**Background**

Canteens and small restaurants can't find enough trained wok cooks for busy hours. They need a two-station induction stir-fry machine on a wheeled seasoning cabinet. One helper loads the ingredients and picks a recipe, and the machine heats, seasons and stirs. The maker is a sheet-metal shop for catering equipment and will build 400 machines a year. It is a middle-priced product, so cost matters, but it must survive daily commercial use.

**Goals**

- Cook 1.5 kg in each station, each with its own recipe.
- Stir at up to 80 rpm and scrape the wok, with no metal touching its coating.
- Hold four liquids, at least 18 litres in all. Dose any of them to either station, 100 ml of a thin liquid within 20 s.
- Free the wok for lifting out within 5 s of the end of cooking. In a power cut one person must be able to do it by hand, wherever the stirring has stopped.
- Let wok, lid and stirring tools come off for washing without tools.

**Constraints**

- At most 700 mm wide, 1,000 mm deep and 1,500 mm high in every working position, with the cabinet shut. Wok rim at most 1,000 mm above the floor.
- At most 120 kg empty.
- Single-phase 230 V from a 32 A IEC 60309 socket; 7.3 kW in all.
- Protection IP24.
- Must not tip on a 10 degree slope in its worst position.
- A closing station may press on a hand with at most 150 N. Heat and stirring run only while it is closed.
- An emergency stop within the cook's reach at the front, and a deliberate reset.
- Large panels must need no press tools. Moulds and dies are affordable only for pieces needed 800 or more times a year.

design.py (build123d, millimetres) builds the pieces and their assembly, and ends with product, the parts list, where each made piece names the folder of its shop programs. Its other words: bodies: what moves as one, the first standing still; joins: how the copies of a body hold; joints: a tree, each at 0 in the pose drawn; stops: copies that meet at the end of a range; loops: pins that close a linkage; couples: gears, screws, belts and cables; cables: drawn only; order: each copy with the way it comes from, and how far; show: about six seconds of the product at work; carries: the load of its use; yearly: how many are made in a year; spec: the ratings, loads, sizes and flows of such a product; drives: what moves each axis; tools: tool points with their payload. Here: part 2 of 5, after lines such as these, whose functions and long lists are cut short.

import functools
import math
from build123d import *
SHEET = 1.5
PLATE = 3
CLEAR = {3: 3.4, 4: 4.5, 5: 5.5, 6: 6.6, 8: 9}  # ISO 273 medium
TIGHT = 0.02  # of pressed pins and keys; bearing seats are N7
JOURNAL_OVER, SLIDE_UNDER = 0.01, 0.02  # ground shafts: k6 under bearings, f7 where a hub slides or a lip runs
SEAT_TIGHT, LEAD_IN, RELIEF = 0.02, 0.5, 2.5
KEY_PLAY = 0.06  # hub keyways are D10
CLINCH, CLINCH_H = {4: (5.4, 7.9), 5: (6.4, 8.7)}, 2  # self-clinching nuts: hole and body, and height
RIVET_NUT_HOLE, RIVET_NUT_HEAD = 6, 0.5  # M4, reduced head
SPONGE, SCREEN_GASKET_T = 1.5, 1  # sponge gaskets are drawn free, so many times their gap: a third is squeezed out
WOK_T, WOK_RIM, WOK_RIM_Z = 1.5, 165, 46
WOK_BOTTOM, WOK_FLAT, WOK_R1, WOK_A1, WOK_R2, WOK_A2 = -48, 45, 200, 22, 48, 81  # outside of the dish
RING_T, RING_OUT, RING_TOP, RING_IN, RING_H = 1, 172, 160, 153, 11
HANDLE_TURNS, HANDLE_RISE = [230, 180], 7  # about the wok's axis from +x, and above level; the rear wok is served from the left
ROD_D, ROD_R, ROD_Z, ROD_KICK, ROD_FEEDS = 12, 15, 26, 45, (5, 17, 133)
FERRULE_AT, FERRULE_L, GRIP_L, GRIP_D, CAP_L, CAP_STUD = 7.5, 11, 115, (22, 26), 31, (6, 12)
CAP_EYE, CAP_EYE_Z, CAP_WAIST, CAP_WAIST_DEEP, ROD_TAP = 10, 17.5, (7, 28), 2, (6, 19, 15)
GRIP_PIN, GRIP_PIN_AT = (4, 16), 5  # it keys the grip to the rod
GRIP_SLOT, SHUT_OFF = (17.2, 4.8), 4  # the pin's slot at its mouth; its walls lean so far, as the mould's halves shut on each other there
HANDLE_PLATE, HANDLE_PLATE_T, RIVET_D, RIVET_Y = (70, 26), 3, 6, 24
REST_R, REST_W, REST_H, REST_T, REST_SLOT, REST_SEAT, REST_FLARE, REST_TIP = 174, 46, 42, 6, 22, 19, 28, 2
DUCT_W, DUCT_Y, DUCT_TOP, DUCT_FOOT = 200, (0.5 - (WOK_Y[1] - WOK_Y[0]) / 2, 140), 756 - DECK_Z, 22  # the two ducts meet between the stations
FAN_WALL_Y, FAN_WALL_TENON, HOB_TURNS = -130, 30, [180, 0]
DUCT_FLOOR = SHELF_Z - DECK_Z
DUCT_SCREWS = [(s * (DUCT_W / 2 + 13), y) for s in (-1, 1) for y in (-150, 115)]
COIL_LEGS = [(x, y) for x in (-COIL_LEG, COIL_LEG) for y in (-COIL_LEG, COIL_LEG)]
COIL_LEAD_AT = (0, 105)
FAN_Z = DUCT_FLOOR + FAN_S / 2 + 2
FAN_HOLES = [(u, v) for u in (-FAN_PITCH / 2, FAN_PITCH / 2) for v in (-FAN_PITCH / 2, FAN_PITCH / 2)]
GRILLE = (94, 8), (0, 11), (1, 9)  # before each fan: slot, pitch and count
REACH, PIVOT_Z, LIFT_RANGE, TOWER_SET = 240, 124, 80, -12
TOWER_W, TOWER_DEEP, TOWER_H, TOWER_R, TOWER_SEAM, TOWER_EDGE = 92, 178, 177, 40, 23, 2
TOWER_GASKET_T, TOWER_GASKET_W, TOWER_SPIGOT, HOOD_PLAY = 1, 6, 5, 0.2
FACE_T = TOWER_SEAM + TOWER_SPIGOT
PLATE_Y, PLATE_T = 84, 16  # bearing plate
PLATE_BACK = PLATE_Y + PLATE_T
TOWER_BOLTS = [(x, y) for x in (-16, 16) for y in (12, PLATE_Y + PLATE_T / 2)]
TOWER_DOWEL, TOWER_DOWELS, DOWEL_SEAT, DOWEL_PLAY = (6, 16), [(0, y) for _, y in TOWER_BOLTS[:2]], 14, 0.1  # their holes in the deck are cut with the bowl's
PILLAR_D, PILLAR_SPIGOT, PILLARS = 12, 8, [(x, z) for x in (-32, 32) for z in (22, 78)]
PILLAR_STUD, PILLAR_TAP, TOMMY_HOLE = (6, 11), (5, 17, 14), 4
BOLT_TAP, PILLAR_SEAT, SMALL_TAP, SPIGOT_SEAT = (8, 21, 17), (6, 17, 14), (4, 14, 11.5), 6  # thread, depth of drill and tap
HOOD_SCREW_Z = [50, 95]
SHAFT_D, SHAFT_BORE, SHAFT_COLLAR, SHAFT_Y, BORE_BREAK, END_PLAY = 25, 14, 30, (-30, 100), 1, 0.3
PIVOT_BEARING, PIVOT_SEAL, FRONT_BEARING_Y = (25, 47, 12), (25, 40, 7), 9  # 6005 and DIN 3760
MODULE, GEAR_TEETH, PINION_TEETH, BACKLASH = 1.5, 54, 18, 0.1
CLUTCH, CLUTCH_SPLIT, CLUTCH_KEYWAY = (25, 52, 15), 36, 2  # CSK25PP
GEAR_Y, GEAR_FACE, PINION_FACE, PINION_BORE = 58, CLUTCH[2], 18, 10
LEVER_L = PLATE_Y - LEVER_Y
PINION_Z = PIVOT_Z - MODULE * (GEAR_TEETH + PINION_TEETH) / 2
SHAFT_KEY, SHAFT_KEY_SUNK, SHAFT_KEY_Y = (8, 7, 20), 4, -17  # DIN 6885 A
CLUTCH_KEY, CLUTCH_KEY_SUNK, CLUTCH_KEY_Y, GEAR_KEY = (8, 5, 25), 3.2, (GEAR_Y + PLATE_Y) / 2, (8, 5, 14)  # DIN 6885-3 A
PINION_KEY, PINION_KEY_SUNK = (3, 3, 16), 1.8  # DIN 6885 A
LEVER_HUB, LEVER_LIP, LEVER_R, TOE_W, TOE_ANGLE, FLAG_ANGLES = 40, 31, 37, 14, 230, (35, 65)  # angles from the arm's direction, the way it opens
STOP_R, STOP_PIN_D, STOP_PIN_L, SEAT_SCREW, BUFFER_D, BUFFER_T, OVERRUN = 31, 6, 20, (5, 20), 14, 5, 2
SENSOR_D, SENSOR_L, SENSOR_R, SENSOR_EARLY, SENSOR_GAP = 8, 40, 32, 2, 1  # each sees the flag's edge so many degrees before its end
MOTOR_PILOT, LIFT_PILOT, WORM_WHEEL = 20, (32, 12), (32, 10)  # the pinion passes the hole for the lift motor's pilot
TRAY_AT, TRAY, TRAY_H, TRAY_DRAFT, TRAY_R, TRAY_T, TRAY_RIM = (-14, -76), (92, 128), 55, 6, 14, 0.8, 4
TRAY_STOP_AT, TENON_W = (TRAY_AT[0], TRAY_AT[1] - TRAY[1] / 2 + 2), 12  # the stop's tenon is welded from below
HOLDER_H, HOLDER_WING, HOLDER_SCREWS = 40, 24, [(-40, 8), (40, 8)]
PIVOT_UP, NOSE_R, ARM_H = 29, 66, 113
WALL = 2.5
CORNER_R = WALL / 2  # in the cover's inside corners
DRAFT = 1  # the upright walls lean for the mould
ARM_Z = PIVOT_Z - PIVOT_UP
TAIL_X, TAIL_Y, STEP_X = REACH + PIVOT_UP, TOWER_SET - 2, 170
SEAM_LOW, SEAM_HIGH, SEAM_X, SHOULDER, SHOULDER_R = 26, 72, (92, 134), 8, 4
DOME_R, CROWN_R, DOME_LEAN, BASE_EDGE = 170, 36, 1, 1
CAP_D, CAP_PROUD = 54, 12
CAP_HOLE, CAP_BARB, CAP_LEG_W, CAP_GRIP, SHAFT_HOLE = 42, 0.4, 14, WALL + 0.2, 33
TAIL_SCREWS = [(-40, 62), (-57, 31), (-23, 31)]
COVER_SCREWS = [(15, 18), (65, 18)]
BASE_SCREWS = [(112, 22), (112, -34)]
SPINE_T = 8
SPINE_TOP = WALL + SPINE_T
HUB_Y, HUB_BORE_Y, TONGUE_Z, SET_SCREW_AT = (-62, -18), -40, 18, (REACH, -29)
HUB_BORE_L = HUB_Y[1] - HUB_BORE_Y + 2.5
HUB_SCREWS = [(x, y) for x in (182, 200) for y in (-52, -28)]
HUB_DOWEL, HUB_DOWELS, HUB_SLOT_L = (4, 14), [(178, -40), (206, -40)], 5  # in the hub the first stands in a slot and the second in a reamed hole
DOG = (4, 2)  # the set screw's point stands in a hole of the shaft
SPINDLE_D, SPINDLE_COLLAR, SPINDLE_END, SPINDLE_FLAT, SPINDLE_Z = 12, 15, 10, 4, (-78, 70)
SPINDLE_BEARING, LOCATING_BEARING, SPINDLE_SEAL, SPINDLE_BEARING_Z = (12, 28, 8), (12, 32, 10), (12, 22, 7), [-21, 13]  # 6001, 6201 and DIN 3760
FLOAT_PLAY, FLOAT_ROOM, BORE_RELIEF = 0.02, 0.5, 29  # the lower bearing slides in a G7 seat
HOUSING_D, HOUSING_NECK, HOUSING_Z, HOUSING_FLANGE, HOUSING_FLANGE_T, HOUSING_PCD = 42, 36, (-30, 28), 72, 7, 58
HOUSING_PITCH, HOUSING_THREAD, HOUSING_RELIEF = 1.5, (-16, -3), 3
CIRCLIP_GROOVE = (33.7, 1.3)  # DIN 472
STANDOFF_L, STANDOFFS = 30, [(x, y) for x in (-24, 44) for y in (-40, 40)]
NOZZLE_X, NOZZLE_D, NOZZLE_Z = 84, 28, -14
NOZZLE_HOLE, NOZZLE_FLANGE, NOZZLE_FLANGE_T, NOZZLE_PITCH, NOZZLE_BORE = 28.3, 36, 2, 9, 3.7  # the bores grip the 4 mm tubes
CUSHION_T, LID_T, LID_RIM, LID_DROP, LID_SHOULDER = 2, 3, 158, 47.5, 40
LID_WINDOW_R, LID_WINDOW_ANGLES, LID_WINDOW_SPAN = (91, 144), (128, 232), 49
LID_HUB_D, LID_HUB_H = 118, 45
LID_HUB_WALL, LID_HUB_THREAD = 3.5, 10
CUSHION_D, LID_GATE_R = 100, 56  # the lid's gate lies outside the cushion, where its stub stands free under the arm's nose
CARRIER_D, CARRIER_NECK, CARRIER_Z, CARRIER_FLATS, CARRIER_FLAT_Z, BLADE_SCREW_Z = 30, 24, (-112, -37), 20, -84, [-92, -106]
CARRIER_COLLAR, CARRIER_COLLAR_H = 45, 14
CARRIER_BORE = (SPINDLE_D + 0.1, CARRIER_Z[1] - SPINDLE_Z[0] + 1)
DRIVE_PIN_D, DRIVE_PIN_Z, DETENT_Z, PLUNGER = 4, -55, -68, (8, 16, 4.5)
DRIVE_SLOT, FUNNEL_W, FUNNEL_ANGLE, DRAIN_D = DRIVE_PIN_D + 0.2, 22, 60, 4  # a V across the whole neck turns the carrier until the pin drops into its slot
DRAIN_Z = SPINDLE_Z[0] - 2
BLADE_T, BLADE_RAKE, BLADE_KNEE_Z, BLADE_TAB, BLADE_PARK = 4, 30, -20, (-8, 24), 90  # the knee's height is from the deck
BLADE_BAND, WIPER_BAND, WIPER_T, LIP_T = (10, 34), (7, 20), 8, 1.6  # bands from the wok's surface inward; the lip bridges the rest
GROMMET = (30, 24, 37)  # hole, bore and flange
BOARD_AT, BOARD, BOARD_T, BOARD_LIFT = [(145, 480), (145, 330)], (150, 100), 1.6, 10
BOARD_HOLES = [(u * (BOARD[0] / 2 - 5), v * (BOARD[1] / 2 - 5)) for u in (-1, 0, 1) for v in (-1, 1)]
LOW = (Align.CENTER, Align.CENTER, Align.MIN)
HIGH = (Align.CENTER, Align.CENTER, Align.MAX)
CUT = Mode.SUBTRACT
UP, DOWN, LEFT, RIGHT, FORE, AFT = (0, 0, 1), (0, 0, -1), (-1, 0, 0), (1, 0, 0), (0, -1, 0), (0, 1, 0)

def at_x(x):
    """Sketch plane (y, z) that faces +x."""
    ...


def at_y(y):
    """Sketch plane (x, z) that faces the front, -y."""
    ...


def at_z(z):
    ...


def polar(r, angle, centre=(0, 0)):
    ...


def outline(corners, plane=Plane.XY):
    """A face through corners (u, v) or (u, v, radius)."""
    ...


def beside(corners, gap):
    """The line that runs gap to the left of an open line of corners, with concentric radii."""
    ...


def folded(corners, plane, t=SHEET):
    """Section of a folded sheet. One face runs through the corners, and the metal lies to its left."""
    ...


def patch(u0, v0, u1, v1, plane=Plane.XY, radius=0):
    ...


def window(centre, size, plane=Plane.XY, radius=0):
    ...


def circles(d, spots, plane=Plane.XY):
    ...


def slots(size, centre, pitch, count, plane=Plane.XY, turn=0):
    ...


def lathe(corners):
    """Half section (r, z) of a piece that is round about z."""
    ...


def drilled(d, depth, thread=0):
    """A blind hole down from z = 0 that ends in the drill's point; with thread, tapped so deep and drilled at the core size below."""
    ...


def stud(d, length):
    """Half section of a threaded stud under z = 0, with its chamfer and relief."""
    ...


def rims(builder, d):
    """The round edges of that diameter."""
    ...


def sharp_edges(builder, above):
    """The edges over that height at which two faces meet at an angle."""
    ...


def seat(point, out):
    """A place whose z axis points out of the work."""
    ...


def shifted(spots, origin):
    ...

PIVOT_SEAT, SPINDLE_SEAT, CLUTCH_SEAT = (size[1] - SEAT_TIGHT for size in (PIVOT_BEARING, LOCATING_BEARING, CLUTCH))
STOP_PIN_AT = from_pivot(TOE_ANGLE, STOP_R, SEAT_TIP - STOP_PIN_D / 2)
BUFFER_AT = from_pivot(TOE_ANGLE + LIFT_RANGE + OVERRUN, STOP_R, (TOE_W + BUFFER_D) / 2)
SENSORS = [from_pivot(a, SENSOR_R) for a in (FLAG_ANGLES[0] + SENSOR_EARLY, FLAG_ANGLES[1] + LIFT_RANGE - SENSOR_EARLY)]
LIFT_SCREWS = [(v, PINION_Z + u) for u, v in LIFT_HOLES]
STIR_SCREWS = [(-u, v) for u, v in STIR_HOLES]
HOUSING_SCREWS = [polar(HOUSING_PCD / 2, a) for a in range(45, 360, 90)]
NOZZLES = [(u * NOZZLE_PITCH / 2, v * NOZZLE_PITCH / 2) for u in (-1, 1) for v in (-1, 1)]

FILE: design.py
def make_duct():
    # It leads the air over the generator and carries the coil; its closed roof sheds what a cracked bowl lets through
    u, (first, last) = DUCT_W / 2, DUCT_Y
    with BuildPart() as duct:
        extrude(folded([(u + DUCT_FOOT, DUCT_FLOOR + SHEET), (u, DUCT_FLOOR + SHEET), (u, DUCT_TOP), (-u, DUCT_TOP), (-u, DUCT_FLOOR + SHEET), (-u - DUCT_FOOT, DUCT_FLOOR + SHEET)], at_y(last)), last - first)
        extrude(circles(CLEAR[4], DUCT_SCREWS, at_z(DUCT_FLOOR)), SHEET, mode=CUT)
        top = at_z(DUCT_TOP)
        extrude(circles(CLEAR[4], COIL_LEGS, top), -SHEET, mode=CUT)
        extrude(circles(GROMMET[0], [COIL_LEAD_AT], top), -SHEET, mode=CUT)
        extrude(window((0, FAN_WALL_Y + SHEET / 2), (FAN_WALL_TENON + 0.2, SHEET + 0.2), top), -SHEET, mode=CUT)
    return duct.part


def make_fan_wall():
    # It carries the fan, and parts the fresh air from the used
    u, roof, face = DUCT_W / 2 - SHEET, DUCT_TOP - SHEET, at_y(FAN_WALL_Y)
    with BuildPart() as wall:
        extrude(outline([(-u, DUCT_FLOOR + 0.5), (u, DUCT_FLOOR + 0.5), (u, roof, 2 * SHEET), (-u, roof, 2 * SHEET)], face), -SHEET)
        extrude(patch(-FAN_WALL_TENON / 2, roof, FAN_WALL_TENON / 2, DUCT_TOP, face), -SHEET)
        extrude(slots(GRILLE[0], (0, FAN_Z), *GRILLE[1:], face), -SHEET, mode=CUT)
        extrude(circles(CLEAR[4], shifted(FAN_HOLES, (0, FAN_Z)), face), -SHEET, mode=CUT)
    return wall.part


# ---- Wok and its seat

def dish(angle, out=0, spread=0):
    """The point (r, z) where the wok's outside slopes at angle, moved out along its normal and spread from the axis."""
    centre = (WOK_FLAT + spread, WOK_BOTTOM + WOK_R1)
    if angle <= WOK_A1:
        return polar(WOK_R1 + out, angle - 90, centre)
    return polar(WOK_R2 + out, angle - 90, polar(WOK_R1 - WOK_R2, WOK_A1 - 90, centre))


def dish_line(start, end, out=0, spread=0):
    """Corners of the dish from the radius start on its flat to the slope end."""
    corners = [(start, WOK_BOTTOM - out)]
    for first, last, radius in ((0, WOK_A1, WOK_R1 + out), (WOK_A1, end, WOK_R2 + out)):
        corners.append((*polar(radius * math.tan(math.radians(last - first) / 2), first, dish(first, out, spread)), radius))
    return [*corners, dish(end, out, spread)]


def wok_wall(z, out=0, spread=0):
    """Radius of the wok's straight wall at the height z."""
    r, low = dish(WOK_A2, out, spread)
    return r + (z - low) / math.tan(math.radians(WOK_A2))


WOK_LINE = [*dish_line(0, WOK_A2)[:-1], (wok_wall(WOK_RIM_Z - WOK_T), WOK_RIM_Z - WOK_T, 2 * WOK_T), (WOK_RIM, WOK_RIM_Z - WOK_T)]
RING_LINE = [(RING_OUT, RING_T * 0.7), (RING_TOP, RING_H, 4), (RING_IN, RING_H)]
PLATE_R = wok_wall(ROD_Z) / math.sin(math.radians(WOK_A2))
HANDLE_SEAT = Pos(wok_wall(ROD_Z) + 0.05, 0, ROD_Z) * Rot(0, 90 - WOK_A2, 0)  # x square to the wall
RIVET_SEATS = [HANDLE_SEAT * Pos(-PLATE_R, 0, 0) * Rot(0, 0, s * math.degrees(RIVET_Y / PLATE_R)) * seat((PLATE_R + HANDLE_PLATE_T, 0, 0), RIGHT) for s in (-1, 1)]
ROD_HEADING = WOK_A2 - 90
ROD_BENDS = (ROD_KICK - ROD_HEADING, HANDLE_RISE - ROD_KICK)


def rod_line():
    """Corners (r, z) of the handle rod's centre line: out of the plate, up, and along the grip."""
    legs = [ROD_R * math.tan(math.radians(abs(bend)) / 2) for bend in ROD_BENDS]
    start = polar(HANDLE_PLATE_T + 0.05, ROD_HEADING, (wok_wall(ROD_Z), ROD_Z))
    knee = polar(ROD_FEEDS[0] + legs[0], ROD_HEADING, start)
    neck = polar(ROD_FEEDS[1] + sum(legs), ROD_KICK, knee)
    return [start, knee, neck, polar(ROD_FEEDS[2] + legs[1], HANDLE_RISE, neck)]


GRIP_AXIS = seat((rod_line()[-1][0], 0, rod_line()[-1][1]), (math.cos(math.radians(HANDLE_RISE)), 0, math.sin(math.radians(HANDLE_RISE)))) * Pos(0, 0, -ROD_FEEDS[2])
GRIP_PIN_SEAT = GRIP_AXIS * seat((0, 0, FERRULE_AT + FERRULE_L + GRIP_PIN_AT), RIGHT)


def make_wok():
    with BuildPart() as wok:
        revolve(folded(WOK_LINE, Plane.XZ, WOK_T), Axis.Z)
        with Locations(*RIVET_SEATS):
            Hole(RIVET_D / 2 + 0.1, 10)
    return wok.part


def make_handle_plate():
    span = math.degrees(HANDLE_PLATE[0] / PLATE_R)
    with BuildPart() as plate:
        with BuildSketch(Plane(Pos(-PLATE_R, 0, 0) * Rot(0, 0, -span / 2) * Location(Plane.XZ))):
            with Locations((PLATE_R + HANDLE_PLATE_T / 2, 0)):
                Rectangle(HANDLE_PLATE_T, HANDLE_PLATE[1])
        revolve(axis=Axis((-PLATE_R, 0, 0), UP), revolution_arc=span)
        fillet(plate.edges().filter_by(lambda edge: abs(edge.length - HANDLE_PLATE_T) < 0.01), 5)
        with Locations(*[HANDLE_SEAT.inverse() * place for place in RIVET_SEATS]):
            Hole(RIVET_D / 2 + 0.1, 10)
    return plate.part


def make_handle_rod():
    spots = [Vector(r, 0, z) for r, z in rod_line()]
    with BuildPart() as rod:
        with BuildLine() as centre:
            FilletPolyline(*spots, radius=ROD_R)
        with BuildSketch(Plane(spots[0], z_dir=spots[1] - spots[0])):
            Circle(ROD_D / 2)
        sweep(path=centre.line)
        with Locations(GRIP_AXIS * Pos(0, 0, ROD_FEEDS[2])):
            add(drilled(*ROD_TAP), mode=CUT)
        extrude(circles(GRIP_PIN[0], [(0, 0)], Plane(GRIP_PIN_SEAT)), ROD_D, both=True, mode=CUT)
    return rod.part


def make_ferrule():
    bore = ROD_D / 2 + 0.1
    with BuildPart() as ferrule:
        revolve(lathe([(bore, 0), (bore + 1, 0), (GRIP_D[0] / 2, FERRULE_L - 2), (GRIP_D[0] / 2, FERRULE_L), (bore, FERRULE_L)]), Axis.Z)
    return ferrule.part


def grip_slot():
    with BuildPart() as slot:
        extrude(window((0, 0), GRIP_SLOT), GRIP_PIN_AT + GRIP_PIN[0], taper=SHUT_OFF)
    return slot.part


def make_grip():
    bore = ROD_D / 2 + 0.15
    with BuildPart() as grip:
        revolve(lathe([(bore, 0), (GRIP_D[0] / 2, 0), (GRIP_D[1] / 2, GRIP_L), (bore + 1.2, GRIP_L)]), Axis.Z)
        add(grip_slot(), mode=CUT)  # takes the rod's cross pin
    return grip.part


def make_handle_cap():
    r, (first, last) = GRIP_D[1] / 2, CAP_WAIST
    with BuildPart() as cap:
        revolve(lathe([*stud(*CAP_STUD), (r, 0), (r, first), (r - CAP_WAIST_DEEP, first + 2), (r - CAP_WAIST_DEEP, last - 2), (r, last), (r, CAP_L - 1), (r - 1, CAP_L), (0, CAP_L)]), Axis.Z)
        with Locations(seat((0, 0, CAP_EYE_Z), RIGHT)):
            Hole(CAP_EYE / 2)  # to hang the wok by
    return cap.part


def make_seat_ring():
    with BuildPart() as ring:
        revolve(folded(RING_LINE, Plane.XZ, RING_T), Axis.Z)
    return ring.part


def make_handle_rest():
    # The horns slope inward and lead the rod to its seat
    u, slot = REST_W / 2, REST_SLOT / 2
    horn = [(u, 0), (u, REST_H, 0.8), (u - REST_TIP, REST_H, 0.8), (slot, REST_FLARE, 4), (slot, REST_SEAT, 6)]
    with BuildPart() as rest:
        extrude(outline(horn + [(-y, *more) for y, *more in horn[::-1]], Plane.YZ), REST_T)
    return rest.part


def tray_form(grow, rim):
    """The punch that shapes the tray, grown by a thickness, with a flange of that width."""
    top = TRAY_H - grow
    size = [side + 2 * grow / math.cos(math.radians(TRAY_DRAFT)) - 2 * grow * math.tan(math.radians(TRAY_DRAFT)) for side in TRAY]
    with BuildPart() as form:
        extrude(window((0, 0), size, at_z(top), TRAY_R + grow), TRAY_T - TRAY_H, taper=TRAY_DRAFT)
        fillet(form.edges().group_by(Axis.Z)[0], 4 + grow)
        extrude(window((0, 0), [side + 2 * rim for side in TRAY], at_z(top), TRAY_R + rim), 20)
        fillet(form.faces().filter_by(Plane.XY).sort_by(Axis.Z)[1].inner_wires()[0].edges(), 2.5 - grow)
    return form.part


def make_drip_tray():
    with BuildPart() as tray:
        add(tray_form(TRAY_T, TRAY_RIM))
        add(tray_form(0, TRAY_RIM + 5), mode=CUT)
    return tray.part


def make_tray_holder():
    left, right = (TRAY_AT[0] + s * (TRAY[0] / 2 + TRAY_T + SHEET) for s in (-1, 1))
    with BuildPart() as holder:
        extrude(folded([(right, -HOLDER_WING), (right, 0), (left, 0), (left, -HOLDER_WING)], at_z(16)), HOLDER_H - 16)
        extrude(patch(left + 3 * SHEET, 2, right - 3 * SHEET, 16, Plane.XZ), SHEET)
        extrude(patch(-TOWER_W / 2 + 1, 2, TOWER_W / 2 - 1, 14, Plane.XZ, 2), SHEET)
        extrude(circles(CLEAR[4], HOLDER_SCREWS, Plane.XZ), SHEET, mode=CUT)
    return holder.part


def make_tray_stop():
    with BuildPart() as stop:
        extrude(outline([(-13, 0), (13, 0), (8, 8, 3), (-8, 8, 3)], Plane.XZ), PLATE / 2, both=True)
        Box(TENON_W, PLATE, SHEET, align=HIGH)
    return stop.part


# ---- Tower and lift

def tower_line(inset=0):
    u, top, r = TOWER_W / 2 - inset, TOWER_H - inset, TOWER_R - inset
    return [(u, TOWER_GASKET_T), (u, top, r), (-u, top, r), (-u, TOWER_GASKET_T)]


def make_tower_face():
    with BuildPart() as face:
        extrude(outline(tower_line(), Plane.XZ), -TOWER_SEAM)
        chamfer(face.edges().group_by(Axis.Y)[0], TOWER_EDGE / 2)
        extrude(outline(tower_line(SHEET + HOOD_PLAY), at_y(TOWER_SEAM)), -TOWER_SPIGOT)
        extrude(circles(PIVOT_SEAL[1], [(0, PIVOT_Z)], Plane.XZ), -FACE_T, mode=CUT)
        extrude(circles(PIVOT_SEAT, [(0, PIVOT_Z)], at_y(FRONT_BEARING_Y)), -FACE_T, mode=CUT)
        chamfer(rims(face, PIVOT_SEAL[1]).sort_by(Axis.Y)[:1] + rims(face, PIVOT_SEAT).sort_by(Axis.Y)[-1:], LEAD_IN)
        with Locations(*[seat((x, FACE_T, z), AFT) for x, z in PILLARS]):
            add(drilled(*PILLAR_SEAT), mode=CUT)
        with Locations(*[seat((x, 0, z), FORE) for x, z in HOLDER_SCREWS]):
            add(drilled(*SMALL_TAP), mode=CUT)
        with Locations(*[seat((x, y, TOWER_GASKET_T), DOWN) for x, y in TOWER_BOLTS[::2]]):
            add(drilled(*BOLT_TAP), mode=CUT)
        with Locations(seat((*TOWER_DOWELS[0], TOWER_GASKET_T), DOWN)):
            add(drilled(TOWER_DOWEL[0] - TIGHT, DOWEL_SEAT), mode=CUT)
    return face.part


def make_bearing_plate():
    # It carries the rear bearing, lift motor, end sensors and stops
    front = at_y(PLATE_Y)
    with BuildPart() as plate:
        extrude(outline(tower_line(SHEET + HOOD_PLAY), front), -PLATE_T)
        extrude(circles(PIVOT_SEAL[1], [(0, PIVOT_Z)], front), -PLATE_T, mode=CUT)
        extrude(circles(PIVOT_SEAT, [(0, PIVOT_Z)], front), -PIVOT_BEARING[2] - END_PLAY, mode=CUT)
        chamfer(rims(plate, PIVOT_SEAT).sort_by(Axis.Y)[0], LEAD_IN)
        extrude(circles(LIFT_PILOT[0], [(0, PINION_Z)], front), -PLATE_T, mode=CUT)
        extrude(circles(4, LIFT_SCREWS, front), -PLATE_T, mode=CUT)  # M4
        extrude(circles(CLEAR[5], PILLARS, front), -PLATE_T, mode=CUT)
        extrude(circles(PILLAR_SPIGOT, PILLARS, front), -SPIGOT_SEAT, mode=CUT)
        extrude(circles(SENSOR_D, SENSORS, front), -PLATE_T, mode=CUT)  # M8 x 1
        extrude(circles(5, [BUFFER_AT], front), -PLATE_T, mode=CUT)  # M5, for the upper stop
        extrude(circles(STOP_PIN_D - TIGHT, [STOP_PIN_AT], front), -PLATE_T, mode=CUT)
        with Locations(*[seat((x, y, TOWER_GASKET_T), DOWN) for x, y in TOWER_BOLTS[1::2]]):
            add(drilled(*BOLT_TAP), mode=CUT)
        with Locations(seat((*TOWER_DOWELS[1], TOWER_GASKET_T), DOWN)):
            add(drilled(TOWER_DOWEL[0] - TIGHT, DOWEL_SEAT), mode=CUT)
        with Locations(*[seat((SHEET + HOOD_PLAY - TOWER_W / 2, PLATE_Y + PLATE_T / 2, z), LEFT) for z in HOOD_SCREW_Z]):
            add(drilled(*SMALL_TAP), mode=CUT)
    return plate.part


PILLAR_L = PLATE_Y - FACE_T
PILLAR_TOP = PILLAR_L + 5


def make_pillar():
    # It spaces the bearing plate from the face
    r, spigot, top = PILLAR_D / 2, PILLAR_SPIGOT / 2 - 0.02, PILLAR_TOP
    with BuildPart() as pillar:
        revolve(lathe([*stud(*PILLAR_STUD), (r, 0), (r, PILLAR_L), (spigot, PILLAR_L), (spigot, top - 0.5), (spigot - 0.5, top), (0, top)]), Axis.Z)
        with Locations((0, 0, top)):
            add(drilled(*PILLAR_TAP), mode=CUT)
        with Locations(seat((0, 0, PILLAR_L / 2), RIGHT)):
            Hole(TOMMY_HOLE / 2)
    return pillar.part


def make_tower_hood():
    with BuildPart() as hood:
        extrude(folded(tower_line(), at_y(TOWER_DEEP - SHEET)), TOWER_DEEP - SHEET - TOWER_SEAM - 0.4)
        extrude(circles(CLEAR[4], [(PLATE_Y + PLATE_T / 2, z) for z in HOOD_SCREW_Z], at_x(-TOWER_W / 2)), SHEET, mode=CUT)
    return hood.part


def make_hood_back():
    with BuildPart() as back:
        extrude(outline(tower_line(), Plane.XZ), SHEET)
    return back.part


def tower_foot(inset):
    return patch(inset - TOWER_W / 2, inset, TOWER_W / 2 - inset, TOWER_DEEP - inset, radius=2)


def make_tower_gasket():
    # It seals the tower to the deck, outside all of its holes
    with BuildPart() as gasket:
        extrude(tower_foot(0), SPONGE * TOWER_GASKET_T)
        extrude(tower_foot(TOWER_GASKET_W), SPONGE * TOWER_GASKET_T, mode=CUT)
    return gasket.part


def make_tower_shim():
    # It takes the pull of the bolts and sets the squeeze of the gasket
    with BuildPart() as shim:
        extrude(tower_foot(TOWER_GASKET_W + 0.3), TOWER_GASKET_T)
        extrude(patch(-TOWER_W, PLATE_BACK, TOWER_W, TOWER_DEEP), TOWER_GASKET_T, mode=CUT)
        with Locations(*TOWER_BOLTS):
            Hole(CLEAR[8] / 2)
        with Locations(*TOWER_DOWELS):
            Hole(CLEAR[6] / 2)
    return shim.part


SHAFT_KEYSEATS = [(SHAFT_KEY, SHAFT_KEY_SUNK, SHAFT_KEY_Y), (CLUTCH_KEY, CLUTCH_KEY_SUNK, CLUTCH_KEY_Y)]
DOG_SEAT, DOG_HOLE = seat((0, SHAFT_D / 2, SET_SCREW_AT[1] - TOWER_SET), AFT), (DOG[0] + 0.1, DOG[1] + 0.3)


def keyseat(key, sunk, z):
    return slots((key[2], key[0] - TIGHT), (0, z), (0, 0), (1, 1), at_x(SHAFT_D / 2 - sunk), 90)


def lands(d, *spans):
    """Ground lengths of a shaft, as (diameter, from, to): the first one slides, and bearings are pressed on the others."""
    return [(d + (JOURNAL_OVER if n else -SLIDE_UNDER), *span) for n, span in enumerate(spans)]


SHAFT_LANDS = lands(SHAFT_D, (SHAFT_Y[0], FRONT_BEARING_Y), (FRONT_BEARING_Y, FRONT_BEARING_Y + PIVOT_BEARING[2]), (GEAR_Y, SHAFT_Y[1]))


def make_pivot_shaft():
    """Along z, with both keyways toward +x."""
    (slide, first, step), (seat_d, _, collar), (_, _, last) = SHAFT_LANDS
    r, end, bore = seat_d / 2, SHAFT_D / 2 - 1, SHAFT_BORE / 2
    with BuildPart() as shaft:
        revolve(lathe([(bore, first + BORE_BREAK), (bore + BORE_BREAK, first), (end, first), (slide / 2, first + 1), (slide / 2, step), (r, step), (r, collar), (SHAFT_COLLAR / 2, collar),
                       (SHAFT_COLLAR / 2, GEAR_Y), (r, GEAR_Y), (r, last - 1), (end, last), (bore + BORE_BREAK, last), (bore, last - BORE_BREAK)]), Axis.Z)
        for key, sunk, z in SHAFT_KEYSEATS:
            extrude(keyseat(key, sunk, z), sunk + 0.1, mode=CUT)
        with Locations(DOG_SEAT):
            add(drilled(*DOG_HOLE), mode=CUT)
    return shaft.part


def teeth(count):
    """Outline of a 20 degree involute spur gear with a tooth on +x."""
    pitch = MODULE * count / 2
    base, tip, root = pitch * math.cos(math.radians(20)), pitch + MODULE, pitch - 1.25 * MODULE
    start, step = max(base, root), 360 / count

    def half_angle(r):
        slope = math.acos(base / r)
        return math.degrees((math.pi * MODULE / 2 - BACKLASH) / (2 * pitch) + math.tan(math.radians(20)) - math.radians(20) - math.tan(slope) + slope)

    with BuildSketch() as gear:
        with BuildLine():
            for middle in (k * step for k in range(count)):
                for s in (-1, 1):
                    ThreePointArc(*[polar(r, middle + s * half_angle(r)) for r in (start, (start + tip) / 2, tip)])
                    if start > root:
                        Line(*[polar(r, middle + s * half_angle(start)) for r in (root, start)])
                ThreePointArc(*[polar(tip, middle + s * half_angle(tip)) for s in (-1, 0, 1)])
                ThreePointArc(*[polar(root, middle + a) for a in (half_angle(start), step / 2, step - half_angle(start))])
        make_face()
    return gear.sketch


def keyway(bore, key, sunk):
    """A hub's keyway: how far it reaches from the axis, and its width."""
    return bore / 2 + key[1] - sunk + 0.2, key[0] + KEY_PLAY


SHAFT_KEYWAY, PINION_KEYWAY = keyway(SHAFT_D, SHAFT_KEY, SHAFT_KEY_SUNK), keyway(PINION_BORE, PINION_KEY, PINION_KEY_SUNK)
LEVER_KEYWAY, GEAR_KEYWAY = keyway(SHAFT_D, CLUTCH_KEY, CLUTCH_KEY_SUNK), keyway(CLUTCH[1], GEAR_KEY, CLUTCH_KEYWAY)


def make_lift_gear():
    # It sits on a one-way clutch, so the motor can raise the arm and let it down, but never press it down
    with BuildPart() as gear:
        extrude(teeth(GEAR_TEETH), GEAR_FACE)
        Hole(CLUTCH_SEAT / 2)
        chamfer(rims(gear, CLUTCH_SEAT).sort_by(Axis.Z)[0], LEAD_IN)
        extrude(window((GEAR_KEYWAY[0] / 2, 0), GEAR_KEYWAY), GEAR_FACE, mode=CUT)
    return gear.part


SEAT_SCREW_SEAT = Rot(0, 0, TOE_ANGLE) * seat((STOP_R, TOE_W / 2, LEVER_L / 2), AFT)


def lever_outline():
    with BuildSketch() as lever:
        with BuildSketch(mode=Mode.PRIVATE) as flag:
            Circle(LEVER_R)
            Polygon((0, 0), *[polar(2 * LEVER_R, a) for a in FLAG_ANGLES], align=None, mode=Mode.INTERSECT)
        Circle(LEVER_HUB / 2)
        add(flag.sketch)
        Rectangle(LEVER_R, TOE_W, rotation=TOE_ANGLE, align=(Align.MIN, Align.CENTER))
        fillet(lever.vertices().filter_by(lambda corner: abs(corner.center().length - LEVER_HUB / 2) < 0.01 and abs(corner.Y) > 1), 4.5)
    return lever.sketch


def make_stop_lever():
    # Keyed to the pivot shaft. The screw in its toe seats the closed arm on the stop pin and sets the blades' height; its flag is seen by the end sensors
    with BuildPart() as lever:
        extrude(at_z(SENSOR_GAP) * lever_outline(), LEVER_L - 2 * SENSOR_GAP)
        Cylinder(LEVER_LIP / 2, LEVER_L, align=LOW)  # bears on the inner rings
        Hole(SHAFT_D / 2)
        chamfer(rims(lever, SHAFT_D).sort_by(Axis.Z)[0], LEAD_IN)
        extrude(window((LEVER_KEYWAY[0] / 2, 0), LEVER_KEYWAY), LEVER_L, mode=CUT)
        with Locations(SEAT_SCREW_SEAT):
            Hole(SEAT_SCREW[0] / 2, TOE_W)
    return lever.part


def make_pinion():
    # Keyed to the lift motor
    with BuildPart() as pinion:
        extrude(teeth(PINION_TEETH), PINION_FACE)
        Hole(PINION_BORE / 2)
        extrude(window((PINION_KEYWAY[0] / 2, 0), PINION_KEYWAY), PINION_FACE, mode=CUT)
    return pinion.part


# ---- Arm

LEAN = math.tan(math.radians(DRAFT))
SEAM_LINE = [(-NOSE_R - 60, SEAM_LOW), (SEAM_X[0], SEAM_LOW, 25), (SEAM_X[1], SEAM_HIGH, 20), (TAIL_X + 60, SEAM_HIGH)]
BASE_SIDE = NOSE_R + LEAN * (SEAM_HIGH - SEAM_LOW)  # half width at the seam's upper level


def under_seam(reach=150):
    """All that lies below the seam between base and cover."""
    with BuildPart() as below:
        extrude(outline([*SEAM_LINE, (SEAM_LINE[-1][0], -60), (SEAM_LINE[0][0], -60)], Plane.XZ), reach, both=True)
    return below.part


@functools.cache
def base_skin(inset=0):
    """The base's outside, or what lies inset within it, carried on past the seam."""
    top = ARM_H + 10
    grow = LEAN * (top - SEAM_HIGH) - inset
    side, step, flank = BASE_SIDE + grow, STEP_X + grow, TAIL_Y + grow
    with BuildPart() as skin:
        extrude(outline([(-side, -side, side), (TAIL_X + 20, -side), (TAIL_X + 20, flank), (step, flank, 14 - grow), (step, side, 10 + grow), (-side, side, side)], at_z(top)), -top - 1, taper=DRAFT)
        extrude(outline([(-2 * NOSE_R, inset), (TAIL_X - inset - LEAN * (SEAM_HIGH - inset), inset, PIVOT_UP - inset), (TAIL_X + grow, top + 1), (-2 * NOSE_R, top + 1)], Plane.XZ), 100, both=True, mode=Mode.INTERSECT)
        belly = skin.faces().filter_by(lambda face: face.normal_at().Z < -0.3 or face.center().X > REACH + 20).edges()
        fillet(belly - belly.filter_by(Axis.Y).filter_by(lambda edge: edge.center().X > REACH - 10), BASE_EDGE)
    return skin.part


def dome_half(inset):
    """Half section of the cover: a flank of DOME_R that runs into the crown's CROWN_R."""
    flank = polar(-DOME_R, DOME_LEAN, (NOSE_R, SEAM_LOW))
    turn = math.degrees(math.asin((ARM_H - CROWN_R - flank[1]) / (DOME_R - CROWN_R)))
    crown = polar(DOME_R - CROWN_R, turn, flank)
    foot = polar(DOME_R - inset, DOME_LEAN, flank)
    skirt = polar(-10, 90 + DOME_LEAN, foot)
    with BuildSketch() as half:
        with BuildLine():
            Polyline((crown[0], ARM_H - inset), (0, ARM_H - inset), (0, skirt[1]), skirt, foot)
            CenterArc(flank, DOME_R - inset, DOME_LEAN, turn - DOME_LEAN)
            CenterArc(crown, CROWN_R - inset, turn, 90 - turn)
        make_face()
    return half.sketch

@functools.cache
def cover_skin(inset=0):
    """The cover's outside, or what lies inset within it, carried on below the seam."""
    low = SEAM_LOW - 8
    grow = LEAN * (SEAM_HIGH - low) - inset
    side, ledge = BASE_SIDE + grow, beside(SEAM_LINE[1:], SHOULDER - inset)
    slope = (SEAM_X[1] - SEAM_X[0]) / (SEAM_HIGH - SEAM_LOW)
    with BuildPart() as shoulders:
        extrude(outline([(ledge[0][0] - slope * (ledge[0][1] - low), low), *ledge[1:], (ledge[-1][0], low)], Plane.XZ), 100, both=True)
        extrude(outline([(-side, low - 1), (side, low - 1), (side - LEAN * 100, low + 99), (LEAN * 100 - side, low + 99)], Plane.YZ), 2 * TAIL_X, mode=Mode.INTERSECT)
        fillet([edge for edge in shoulders.edges() if abs(edge.center().Y) > 50 and edge.center().Z > low + 1 and edge.center().X < TAIL_X], SHOULDER_R - inset)
    with BuildPart() as skin:
        revolve(Plane.YZ * dome_half(inset), Axis.Z, 180)
        extrude(Plane.YZ * (dome_half(inset) + mirror(dome_half(inset), Plane.YZ, mode=Mode.PRIVATE)), TAIL_X + 20)
        add(shoulders.part)
        extrude(outline([(-90, -90), (TAIL_X + grow, -90), (TAIL_X + grow, TAIL_Y + grow), (STEP_X + grow, TAIL_Y + grow, 14 - grow), (STEP_X + grow, 90), (-90, 90)], at_z(low + 1)), ARM_H, taper=DRAFT, mode=Mode.INTERSECT)
        creases = sharp_edges(skin, SEAM_LOW).filter_by(lambda edge: abs(edge.center().Y) > 50 and edge.bounding_box().size.X > 10)
        fillet(creases, CORNER_R + inset)  # where the shoulders meet the dome
        if inset == WALL:  # the walls of step and tail are rounded inside only
            fillet(sharp_edges(skin, SEAM_LOW), CORNER_R)
    return skin.part


def make_arm_base():
    pivot = [(REACH, PIVOT_UP)]
    with BuildPart() as base:
        add(base_skin())
        add(base_skin(WALL), mode=CUT)
        add(under_seam(), mode=Mode.INTERSECT)
        extrude(circles(HOUSING_D + 1, [(0, 0)]), WALL, mode=CUT)
        extrude(circles(NOZZLE_HOLE, [(NOZZLE_X, 0)]), WALL, mode=CUT)
        extrude(circles(CLEAR[4], BASE_SCREWS), WALL, mode=CUT)
        extrude(circles(CAP_HOLE, pivot, at_y(-NOSE_R)), 2 * WALL, both=True, mode=CUT)
        extrude(circles(SHAFT_HOLE, pivot, at_y(TAIL_Y)), 2 * WALL, both=True, mode=CUT)
        extrude(circles(CLEAR[3], COVER_SCREWS, at_y(NOSE_R)), 2 * WALL, both=True, mode=CUT)
        extrude(circles(CLEAR[4], TAIL_SCREWS, at_x(TAIL_X)), 2 * WALL, both=True, mode=CUT)
    return base.part


TAB_T, TAB_W, CLIP_T = 1.9, 16, 0.5
TAIL_TAB_X, SIDE_TAB_Y = TAIL_X - WALL - 0.2, NOSE_R - WALL - CLIP_T


def tab(inside, seam, drop, top, plane):
    """A tab that hangs from the cover's wall, inside the base's."""
    tip, taper = seam - drop, LEAN * (top - seam + drop)
    across = Plane(plane.origin, plane.z_dir, -plane.x_dir)
    with BuildPart() as tongue:
        extrude(outline([(inside, seam), (inside - LEAN * drop, tip), (inside - TAB_T, tip), (inside - TAB_T - taper, top), (inside + 1, top), (inside + 1, seam)], plane), TAB_W, both=True)
        extrude(outline([(-TAB_W / 2, tip), (TAB_W / 2, tip), (TAB_W / 2 + taper, top), (-TAB_W / 2 - taper, top)], across), -2 * inside, mode=Mode.INTERSECT)
    return tongue.part


def make_arm_cover():
    with BuildPart() as room:
        add(cover_skin(WALL / 2))
        Box(2 * REACH, 3 * NOSE_R, SEAM_LOW - 3, align=LOW)
    with BuildPart() as tabs:
        for x, _ in COVER_SCREWS:
            add(tab(SIDE_TAB_Y, SEAM_LOW, 14, 64, at_x(x)))
        add(tab(TAIL_TAB_X, SEAM_HIGH, 17, ARM_H, at_y(TAIL_SCREWS[0][0])))
        add(room.part, mode=Mode.INTERSECT)
    with BuildPart() as cover:
        add(cover_skin())
        add(cover_skin(WALL), mode=CUT)
        add(under_seam(), mode=CUT)
        add(tabs.part)
        extrude(circles(CLEAR[4], COVER_SCREWS, at_y(NOSE_R)), 3 * WALL, mode=CUT)
        extrude(circles(CLEAR[4], TAIL_SCREWS[:1], at_x(TAIL_X)), -3 * WALL, mode=CUT)
    return cover.part


def cap_legs(corners, turn):
    """Two legs with that section, which hang opposite each other from the cap's top."""
    with BuildPart() as legs:
        revolve(lathe(corners), Axis.Z)
        extrude(window((0, 0), (CAP_D, CAP_LEG_W)[::turn], at_z(CAP_PROUD)), -2 * CAP_PROUD, taper=DRAFT, mode=Mode.INTERSECT)
    return legs.part


def make_pivot_cap():
    r, hole, roof, tip = CAP_D / 2, CAP_HOLE / 2, CAP_PROUD - 2, -CAP_GRIP - 1
    barb, inside = hole + CAP_BARB, [(hole - 1.35, tip), (hole - 1.5, roof)]
    with BuildPart() as cap:
        revolve(lathe([(0, CAP_PROUD), (r - 0.3, CAP_PROUD, 1.5), (r, 0), (r - 2, 0), (r - 2.3, roof, 0.6), (0, roof)]), Axis.Z)
        add(cap_legs([(barb + 0.2, roof), (barb + 0.05, 0), (hole - 0.1, 0), (hole - 0.1, -CAP_GRIP), (barb, -CAP_GRIP), (hole - 0.4, tip), *inside], 1))  # they snap behind the wall
        add(cap_legs([(hole + 0.05, roof), (hole - 0.1, 0), (hole - 0.15, -CAP_GRIP), (hole - 0.4, tip), *inside], -1))  # they centre it
    return cap.part


HUB_BACK = TAIL_X - WALL - 1
HUB_TOP = PIVOT_UP + 21
HUB_LINE = [(STEP_X + 2, SPINE_TOP), (REACH + 12, SPINE_TOP, 8), (HUB_BACK, PIVOT_UP - 3, 4), (HUB_BACK, HUB_TOP - 12, 2), (TAIL_TAB_X - TAB_T - 0.3, HUB_TOP - 2, 12), (TAIL_TAB_X - TAB_T - 0.3, SEAM_HIGH - 3, 2),
            (REACH + 10, SEAM_HIGH - 3, 2), (REACH + 10, HUB_TOP, 8.5), (REACH - 22, HUB_TOP, 14), (REACH - 22, TONGUE_Z, 8.5), (STEP_X + 2, TONGUE_Z)]
HUB_RELIEF = [(REACH - 60, TONGUE_Z), (REACH + 13, TONGUE_Z, 7), (REACH + 13, SEAM_HIGH + 20), (REACH - 60, SEAM_HIGH + 20)]


def hub_slot():
    """It points at the other dowel: it clocks the hub, and leaves the dowels' distance free."""
    return slots((HUB_SLOT_L, HUB_DOWEL[0] + TIGHT), HUB_DOWELS[0], (0, 0), (1, 1))


def make_arm_hub():
    # It takes the torque of the pivot shaft into the spine
    with BuildPart() as hub:
        extrude(outline(HUB_LINE, at_y(HUB_Y[1])), HUB_Y[1] - HUB_Y[0])
        extrude(outline(HUB_RELIEF, at_y(HUB_BORE_Y)), HUB_BORE_Y - HUB_Y[0], mode=CUT)  # the tubes turn here
        bore = at_y(HUB_Y[1])
        extrude(circles(SHAFT_D, [(REACH, PIVOT_UP)], bore), HUB_BORE_L, mode=CUT)
        chamfer(rims(hub, SHAFT_D).sort_by(Axis.Y)[-1], LEAD_IN)
        extrude(window((REACH - SHAFT_KEYWAY[0] / 2, PIVOT_UP), SHAFT_KEYWAY, bore), HUB_Y[1] - HUB_BORE_Y, mode=CUT)
        extrude(circles(CLEAR[5], HUB_SCREWS), HUB_TOP, mode=CUT)
        extrude(hub_slot(), HUB_TOP, mode=CUT)
        extrude(circles(HUB_DOWEL[0] + TIGHT, HUB_DOWELS[1:]), HUB_TOP, mode=CUT)
        extrude(circles(6, [SET_SCREW_AT], at_z(PIVOT_UP)), HUB_TOP, mode=CUT)
        extrude(circles(4, TAIL_SCREWS, at_x(TAIL_X)), REACH + 6 - TAIL_X, mode=CUT)
    return hub.part


def make_arm_spine():
    # It carries spindle, motor and nozzles
    with BuildPart() as spine:
        extrude(outline([(-46, -48, 25), (130, -48, 20), (160, HUB_Y[0], 10), (212, HUB_Y[0], 3), (212, HUB_Y[1], 3), (160, HUB_Y[1], 15), (110, 48, 15), (-46, 48, 25)]), SPINE_T)
        Hole(HOUSING_D / 2 + 0.15)
        with Locations((NOZZLE_X, 0)):
            Hole(NOZZLE_HOLE / 2)
        with Locations(*HOUSING_SCREWS, *STANDOFFS, *BASE_SCREWS):
            Hole(4 / 2)
        with Locations(*HUB_SCREWS):
            Hole(5 / 2)
        with Locations(*HUB_DOWELS):
            Hole((HUB_DOWEL[0] - TIGHT) / 2)
    return spine.part


def make_motor_plate():
    # The stirrer motor stands on it
    (first, u), (last, _) = STANDOFFS[1], STANDOFFS[-1]
    with BuildPart() as plate:
        extrude(patch(first - 7, -u - 7, last + 7, u + 7, radius=7), PLATE)
        Hole(MOTOR_PILOT / 2 + 0.1)
        with Locations(*STANDOFFS, *STIR_SCREWS):
            Hole(CLEAR[4] / 2)
    return plate.part


CIRCLIP_Z = SPINDLE_BEARING_Z[1] + LOCATING_BEARING[2]


def make_spindle_housing():
    # The upper bearing is pressed in by its outer ring and locates the spindle; the lower one drops past its seat and floats. The thread carries the lid
    (low, top), (first, last), r, neck = HOUSING_Z, HOUSING_THREAD, HOUSING_D / 2, HOUSING_NECK / 2
    bore, seal, groove, flange = SPINDLE_SEAT / 2, SPINDLE_SEAL[1] / 2, CIRCLIP_GROOVE[0] / 2, SPINE_TOP + HOUSING_FLANGE_T
    (lower, upper), free, slide = SPINDLE_BEARING_Z, BORE_RELIEF / 2, (SPINDLE_BEARING[1] + FLOAT_PLAY) / 2
    mouth = lower + SPINDLE_BEARING[2] + 1
    with BuildPart() as housing:
        revolve(lathe([(seal + 0.5, low), (neck - 0.5, low), (neck, low + 0.5), (neck, first), (r - 1.2, first), (r, first + 1.2), (r, last), (r - 1.2, last), (r - 1.2, last + HOUSING_RELIEF), (r, last + HOUSING_RELIEF), (r, SPINE_TOP),
                       (HOUSING_FLANGE / 2, SPINE_TOP), (HOUSING_FLANGE / 2, flange), (r, flange), (r, top), (bore + 0.5, top), (bore, top - 0.5), (bore, CIRCLIP_Z + CIRCLIP_GROOVE[1]),
                       (groove, CIRCLIP_Z + CIRCLIP_GROOVE[1]), (groove, CIRCLIP_Z), (bore, CIRCLIP_Z), (bore, upper), (free, upper), (free, mouth + 1), (slide, mouth),
                       (slide, lower - FLOAT_ROOM), (seal, lower - FLOAT_ROOM), (seal, low + 0.5)]), Axis.Z)
        with Locations(*HOUSING_SCREWS):
            Hole(CLEAR[4] / 2)
    return housing.part


SPINDLE_NECK_Z = HOUSING_Z[1] + 2
SPINDLE_FLAT_Z = SPINDLE_NECK_Z + 6
SPINDLE_LANDS = lands(SPINDLE_D, (SPINDLE_Z[0], SPINDLE_BEARING_Z[0]), (SPINDLE_BEARING_Z[0], SPINDLE_BEARING_Z[0] + SPINDLE_BEARING[2]), (SPINDLE_BEARING_Z[1], SPINDLE_NECK_Z))


def make_spindle():
    # Driven by its flat; a cross pin drives the blade carrier
    (slide, low, step), (seat_d, _, first), (_, last, _) = SPINDLE_LANDS
    top, r, nose, root, end = SPINDLE_Z[1], seat_d / 2, slide / 2, SPINDLE_D / 2 - 1, SPINDLE_END / 2 - 0.02
    with BuildPart() as spindle:
        revolve(lathe([(0, low), (root - 0.7, low), (nose, low + 3), (nose, DETENT_Z - 2), (root, DETENT_Z - 0.6), (root, DETENT_Z + 0.6), (nose, DETENT_Z + 2), (nose, step), (r, step), (r, first),
                       (SPINDLE_COLLAR / 2, first), (SPINDLE_COLLAR / 2, last), (r, last), (r, SPINDLE_NECK_Z - 0.5), (root + 0.5, SPINDLE_NECK_Z), (end, SPINDLE_NECK_Z), (end, top - 0.5),
                       (end - 0.5, top), (0, top)]), Axis.Z)
        extrude(patch(-r, SPINDLE_FLAT_Z, r, top, at_x(SPINDLE_FLAT - 0.02)), r, mode=CUT)
        with Locations(seat((0, 0, DRIVE_PIN_Z), RIGHT)):
            Hole(DRIVE_PIN_D / 2)
    return spindle.part


def make_lid_hub(bore=(HOUSING_D, HOUSING_D)):
    # Moulded, so that it neither seizes on the housing's thread nor leads the steam's heat into the arm; its skirt leans for the mould
    r, wall, lean, boss = LID_HUB_D / 2, LID_HUB_WALL, LEAN * LID_HUB_H, HOUSING_D / 2 + 3
    with BuildPart() as hub:
        revolve(lathe([(bore[0] / 2, 0), (r - lean, 0, wall + 1), (r, -LID_HUB_H), (r - wall, -LID_HUB_H), (r - wall - lean, -wall, 2), (boss + 0.2, -wall, 1.5), (boss, -LID_HUB_THREAD), (bore[1] / 2, -LID_HUB_THREAD)]), Axis.Z)
    return hub.part


LID_LINE = [(LID_RIM, -LID_DROP), (LID_RIM - 14, -11, LID_SHOULDER), (NOSE_R + 4, -5.5, 2), (NOSE_R - 2, -CUSHION_T, LID_T + 2), (HOUSING_D / 2 + 0.5, -CUSHION_T)]


def lid_window(middle):
    """A steam and feed opening, seen from above."""
    inner, outer = LID_WINDOW_R
    with BuildSketch(at_z(-LID_DROP)) as opening:
        Circle(outer)
        Circle(inner, mode=CUT)
        Polygon((0, 0), *[polar(2 * outer, middle + s * LID_WINDOW_SPAN / 2) for s in (-1, 1)], align=None, mode=Mode.INTERSECT)
        fillet(opening.vertices(), 12)
    return opening.sketch


def make_lid():
    with BuildPart() as lid:
        revolve(folded(LID_LINE, Plane.XZ, LID_T), Axis.Z)
        for middle in LID_WINDOW_ANGLES:
            extrude(lid_window(middle), LID_DROP, taper=2, mode=CUT)
        extrude(circles(NOZZLE_D + 4, [(NOZZLE_X, 0)], at_z(-LID_DROP)), LID_DROP, taper=2, mode=CUT)
    return lid.part


def make_lid_cushion():
    # The hub squeezes the lid against it
    with BuildPart() as cushion:
        Cylinder(CUSHION_D / 2, CUSHION_T, align=HIGH)
        Hole(HOUSING_D / 2 - 1.3)  # it hugs the relief behind the thread
    return cushion.part


NOZZLE_TOP, NOZZLE_BEAD_Z = SPINE_TOP + NOZZLE_FLANGE_T, -0.6


def make_nozzle_block():
    # A silicone plug that grips the four tubes and keeps steam out of the arm
    r, body = NOZZLE_D / 2, NOZZLE_HOLE / 2 + 0.3
    with BuildPart() as block:
        revolve(lathe([(0, NOZZLE_Z), (r - 0.3, NOZZLE_Z, 1), (r, -3), (body + 0.4, NOZZLE_BEAD_Z), (body - 0.1, 0), (body, SPINE_TOP), (NOZZLE_FLANGE / 2, SPINE_TOP), (NOZZLE_FLANGE / 2 - 0.2, NOZZLE_TOP), (0, NOZZLE_TOP)]), Axis.Z)
        with Locations(*NOZZLES):
            Hole(NOZZLE_BORE / 2)
    return block.part


FUNNEL_DEEP = FUNNEL_W / 2 / math.tan(math.radians(FUNNEL_ANGLE / 2))


def make_blade_carrier():
    # It pushes onto the spindle; its collar holds the ball plunger, and the fingers pull it off by it
    (low, top), r, neck, rim = CARRIER_Z, CARRIER_D / 2, CARRIER_NECK / 2, CARRIER_COLLAR / 2
    first, last = (DETENT_Z + s * CARRIER_COLLAR_H / 2 for s in (-1, 1))
    with BuildPart() as carrier:
        revolve(lathe([(0, low), (r - 1, low), (r, low + 1), (r, first, 2), (rim, first, 1), (rim, last, 1), (neck, last, 2), (neck, top - 0.5), (neck - 0.5, top), (0, top)]), Axis.Z)
        with Locations((0, 0, top)):
            add(drilled(*CARRIER_BORE), mode=CUT)
        extrude(window((0, 0), (CARRIER_D, DRIVE_SLOT), at_z(top)), DRIVE_PIN_Z - DRIVE_PIN_D / 2 - top, mode=CUT)  # takes the drive pin
        extrude(outline([(-FUNNEL_W / 2, top), (0, top - FUNNEL_DEEP), (FUNNEL_W / 2, top)], Plane.YZ), r, both=True, mode=CUT)
        extrude(circles(DRAIN_D, [(0, DRAIN_Z)], Plane.YZ), r, both=True, mode=CUT)  # the socket rinses through
        for s in (-1, 1):
            extrude(patch(-r, s * CARRIER_FLATS / 2, r, s * r, at_z(low)), CARRIER_FLAT_Z - low, mode=CUT)
        extrude(circles(4, [(0, z) for z in BLADE_SCREW_Z], Plane.XZ), r, both=True, mode=CUT)
        extrude(circles(PLUNGER[0], [(0, DETENT_Z)], Plane.XZ), rim, mode=CUT)
    return carrier.part


# Blades: origin on the knee, x outward. The raked part lies in the plane y = 0, and the tab stands upright on the carrier's trailing flat.
BLADE_OFFSET = -(CARRIER_FLATS + BLADE_T) / 2
BLADE_TAB_SEATS = [Rot(-BLADE_RAKE, 0, 0) * seat((0, -BLADE_T / 2, z + ARM_Z - BLADE_KNEE_Z), FORE) for z in BLADE_SCREW_Z]


def raked(angle, depth):
    """The point (x, z) of the blade's plane that lies depth within the wok, where that slopes at angle."""
    r, z = dish(angle, -WOK_T - depth)
    y = BLADE_OFFSET + (BLADE_KNEE_Z - z) * math.tan(math.radians(BLADE_RAKE))
    return math.sqrt(r * r - y * y), (z - BLADE_KNEE_Z) / math.cos(math.radians(BLADE_RAKE))


def blade_band(start, end, depths, *root):
    """A band that follows the wok from x = start to the slope end; root: further corners of its inner end, from the top down."""
    with BuildSketch(Plane.XZ) as band:
        with BuildLine():
            for depth in depths:
                for first, last in ((0, WOK_A1), (WOK_A1, end)):
                    ThreePointArc(*[raked(a, depth) for a in (first, (first + last) / 2, last)])
            Line(*[raked(end, depth) for depth in depths])
            low, high = (raked(0, depth) for depth in depths)
            Polyline(high, *(root or [(start, high[1])]), (start, low[1]), low)
        make_face()
    return band.sketch


def make_blade():
    # Its lower edge leads, so the food rides up it and falls over behind
    (first, last), neck = BLADE_TAB, -3
    middle = [polar(CARRIER_FLAT_Z + ARM_Z - 2 - BLADE_KNEE_Z, 90 - BLADE_RAKE), (0, 0, 1.5 * BLADE_T), (0, neck)]
    with BuildPart() as blade:
        extrude(blade_band(6, 55, BLADE_BAND, (last + 14, raked(0, BLADE_BAND[1])[1]), (last + 6, neck), (first, neck), (first, neck - 4)), BLADE_T / 2, both=True)
        extrude(outline(beside(middle, BLADE_T / 2) + beside(middle, -BLADE_T / 2)[::-1], at_x((first + last) / 2)), (last - first) / 2, both=True)
        with Locations(*BLADE_TAB_SEATS):
            Hole(CLEAR[4] / 2, 2 * BLADE_T)
        extrude(circles(4, [raked(a, BLADE_BAND[0] + 5) for a in (0, 9, 18, 38)], Plane.XZ), BLADE_T, both=True, mode=CUT)  # key the silicone
    return blade.part


def make_wiper():
    # Its thin lip is drawn 0.4 into the wok and scrapes it. The lip alone gives way when the wok sits off centre, or the arm is raised with the blades unparked
    with BuildPart() as wiper:
        extrude(blade_band(2, 62, WIPER_BAND), WIPER_T / 2, both=True)
        extrude(blade_band(2, 61, (0, WIPER_BAND[0] + 1)), LIP_T / 2, both=True)
        add(make_blade(), mode=CUT)
    return wiper.part


def make_station_board():
    # Drivers and inputs of one station
    with BuildPart() as board:
        extrude(window((0, 0), BOARD, radius=3), BOARD_T)
        with Locations(*BOARD_HOLES):
            Hole(3.2 / 2)
    return board.part


# ---- Bought parts

SOCKET_HEAD = {3: (5.5, 2.5), 4: (7, 3), 5: (8.5, 4), 8: (13, 6)}  # ISO 4762: head and key
LOCK_NUT = {3: (5.5, 4), 4: (7, 5), 5: (8, 6.2)}  # ISO 10511: across flats and height


def hexagon(flats, plane=Plane.XY):
    with BuildSketch(plane) as six:
        RegularPolygon(flats / 2, 6, major_radius=False)
    return six.sketch


def shank(d, length):
    return [(0, -length), (0.38 * d, -length), (d / 2, 0.12 * d - length), (d / 2, 0)]


def make_cap_screw(d, length):
    head, key = SOCKET_HEAD[d]
    with BuildPart() as screw:
        revolve(lathe([*shank(d, length), (head / 2, 0), (head / 2, 0.9 * d), (0.45 * head, d), (0, d)]), Axis.Z)
        extrude(hexagon(key, at_z(d)), -0.55 * d, mode=CUT)
    return screw.part


def make_button_screw(d, length):
    with BuildPart() as screw:
        revolve(lathe([*shank(d, length), (0.95 * d, 0), (0.95 * d, 0.55 * d, 0.45 * d), (0, 0.55 * d)]), Axis.Z)
        extrude(hexagon(0.6 * d, at_z(0.55 * d)), -0.33 * d, mode=CUT)
    return screw.part


def make_set_screw(d, length, dog=None):
    with BuildPart() as screw:
        revolve(lathe([*shank(d, length), (0, 0)]), Axis.Z)
        extrude(hexagon(d / 2), -d / 2, mode=CUT)
        if dog:
            extrude(circles(dog[0], [(0, 0)], at_z(-length)), -dog[1])
    return screw.part


def make_hex_screw(d, length):
    with BuildPart() as screw:
        revolve(lathe([*shank(d, length), (0, 0)]), Axis.Z)
        extrude(hexagon(LOCK_NUT[d][0]), 0.7 * d)
    return screw.part


def make_nut(d, flats=None, high=None):
    with BuildPart() as nut:
        extrude(hexagon(flats or LOCK_NUT[d][0]), high or LOCK_NUT[d][1])
        Hole(d / 2)
    return nut.part


def make_clinch_nut(d):
    shank_d, body = CLINCH[d]
    return make_turned((d / 2, -0.9), (shank_d / 2, -0.9), (shank_d / 2, 0), (body / 2, 0), (body / 2, CLINCH_H), (d / 2, CLINCH_H))


def make_rivet_nut():
    # The collar that it folds behind the wall is left out
    return make_turned((2, -10), (2.6, -10), (RIVET_NUT_HOLE / 2, -9.6), (RIVET_NUT_HOLE / 2, 0), (3.45, 0), (3.45, RIVET_NUT_HEAD), (2.35, RIVET_NUT_HEAD), (2.35, -5.5), (2, -5.5))


def make_ring(bore, outside, high):
    with BuildPart() as ring:
        Cylinder(outside / 2, high, align=LOW)
        Hole(bore / 2)
    return ring.part


def make_pin(d, length):
    with BuildPart() as pin:
        Cylinder(d / 2, length, align=LOW)
        chamfer(pin.edges().filter_by(GeomType.CIRCLE), min(d / 10, length / 4))
    return pin.part


def make_turned(*corners):
    with BuildPart() as turned:
        revolve(lathe(corners), Axis.Z)
    return turned.part
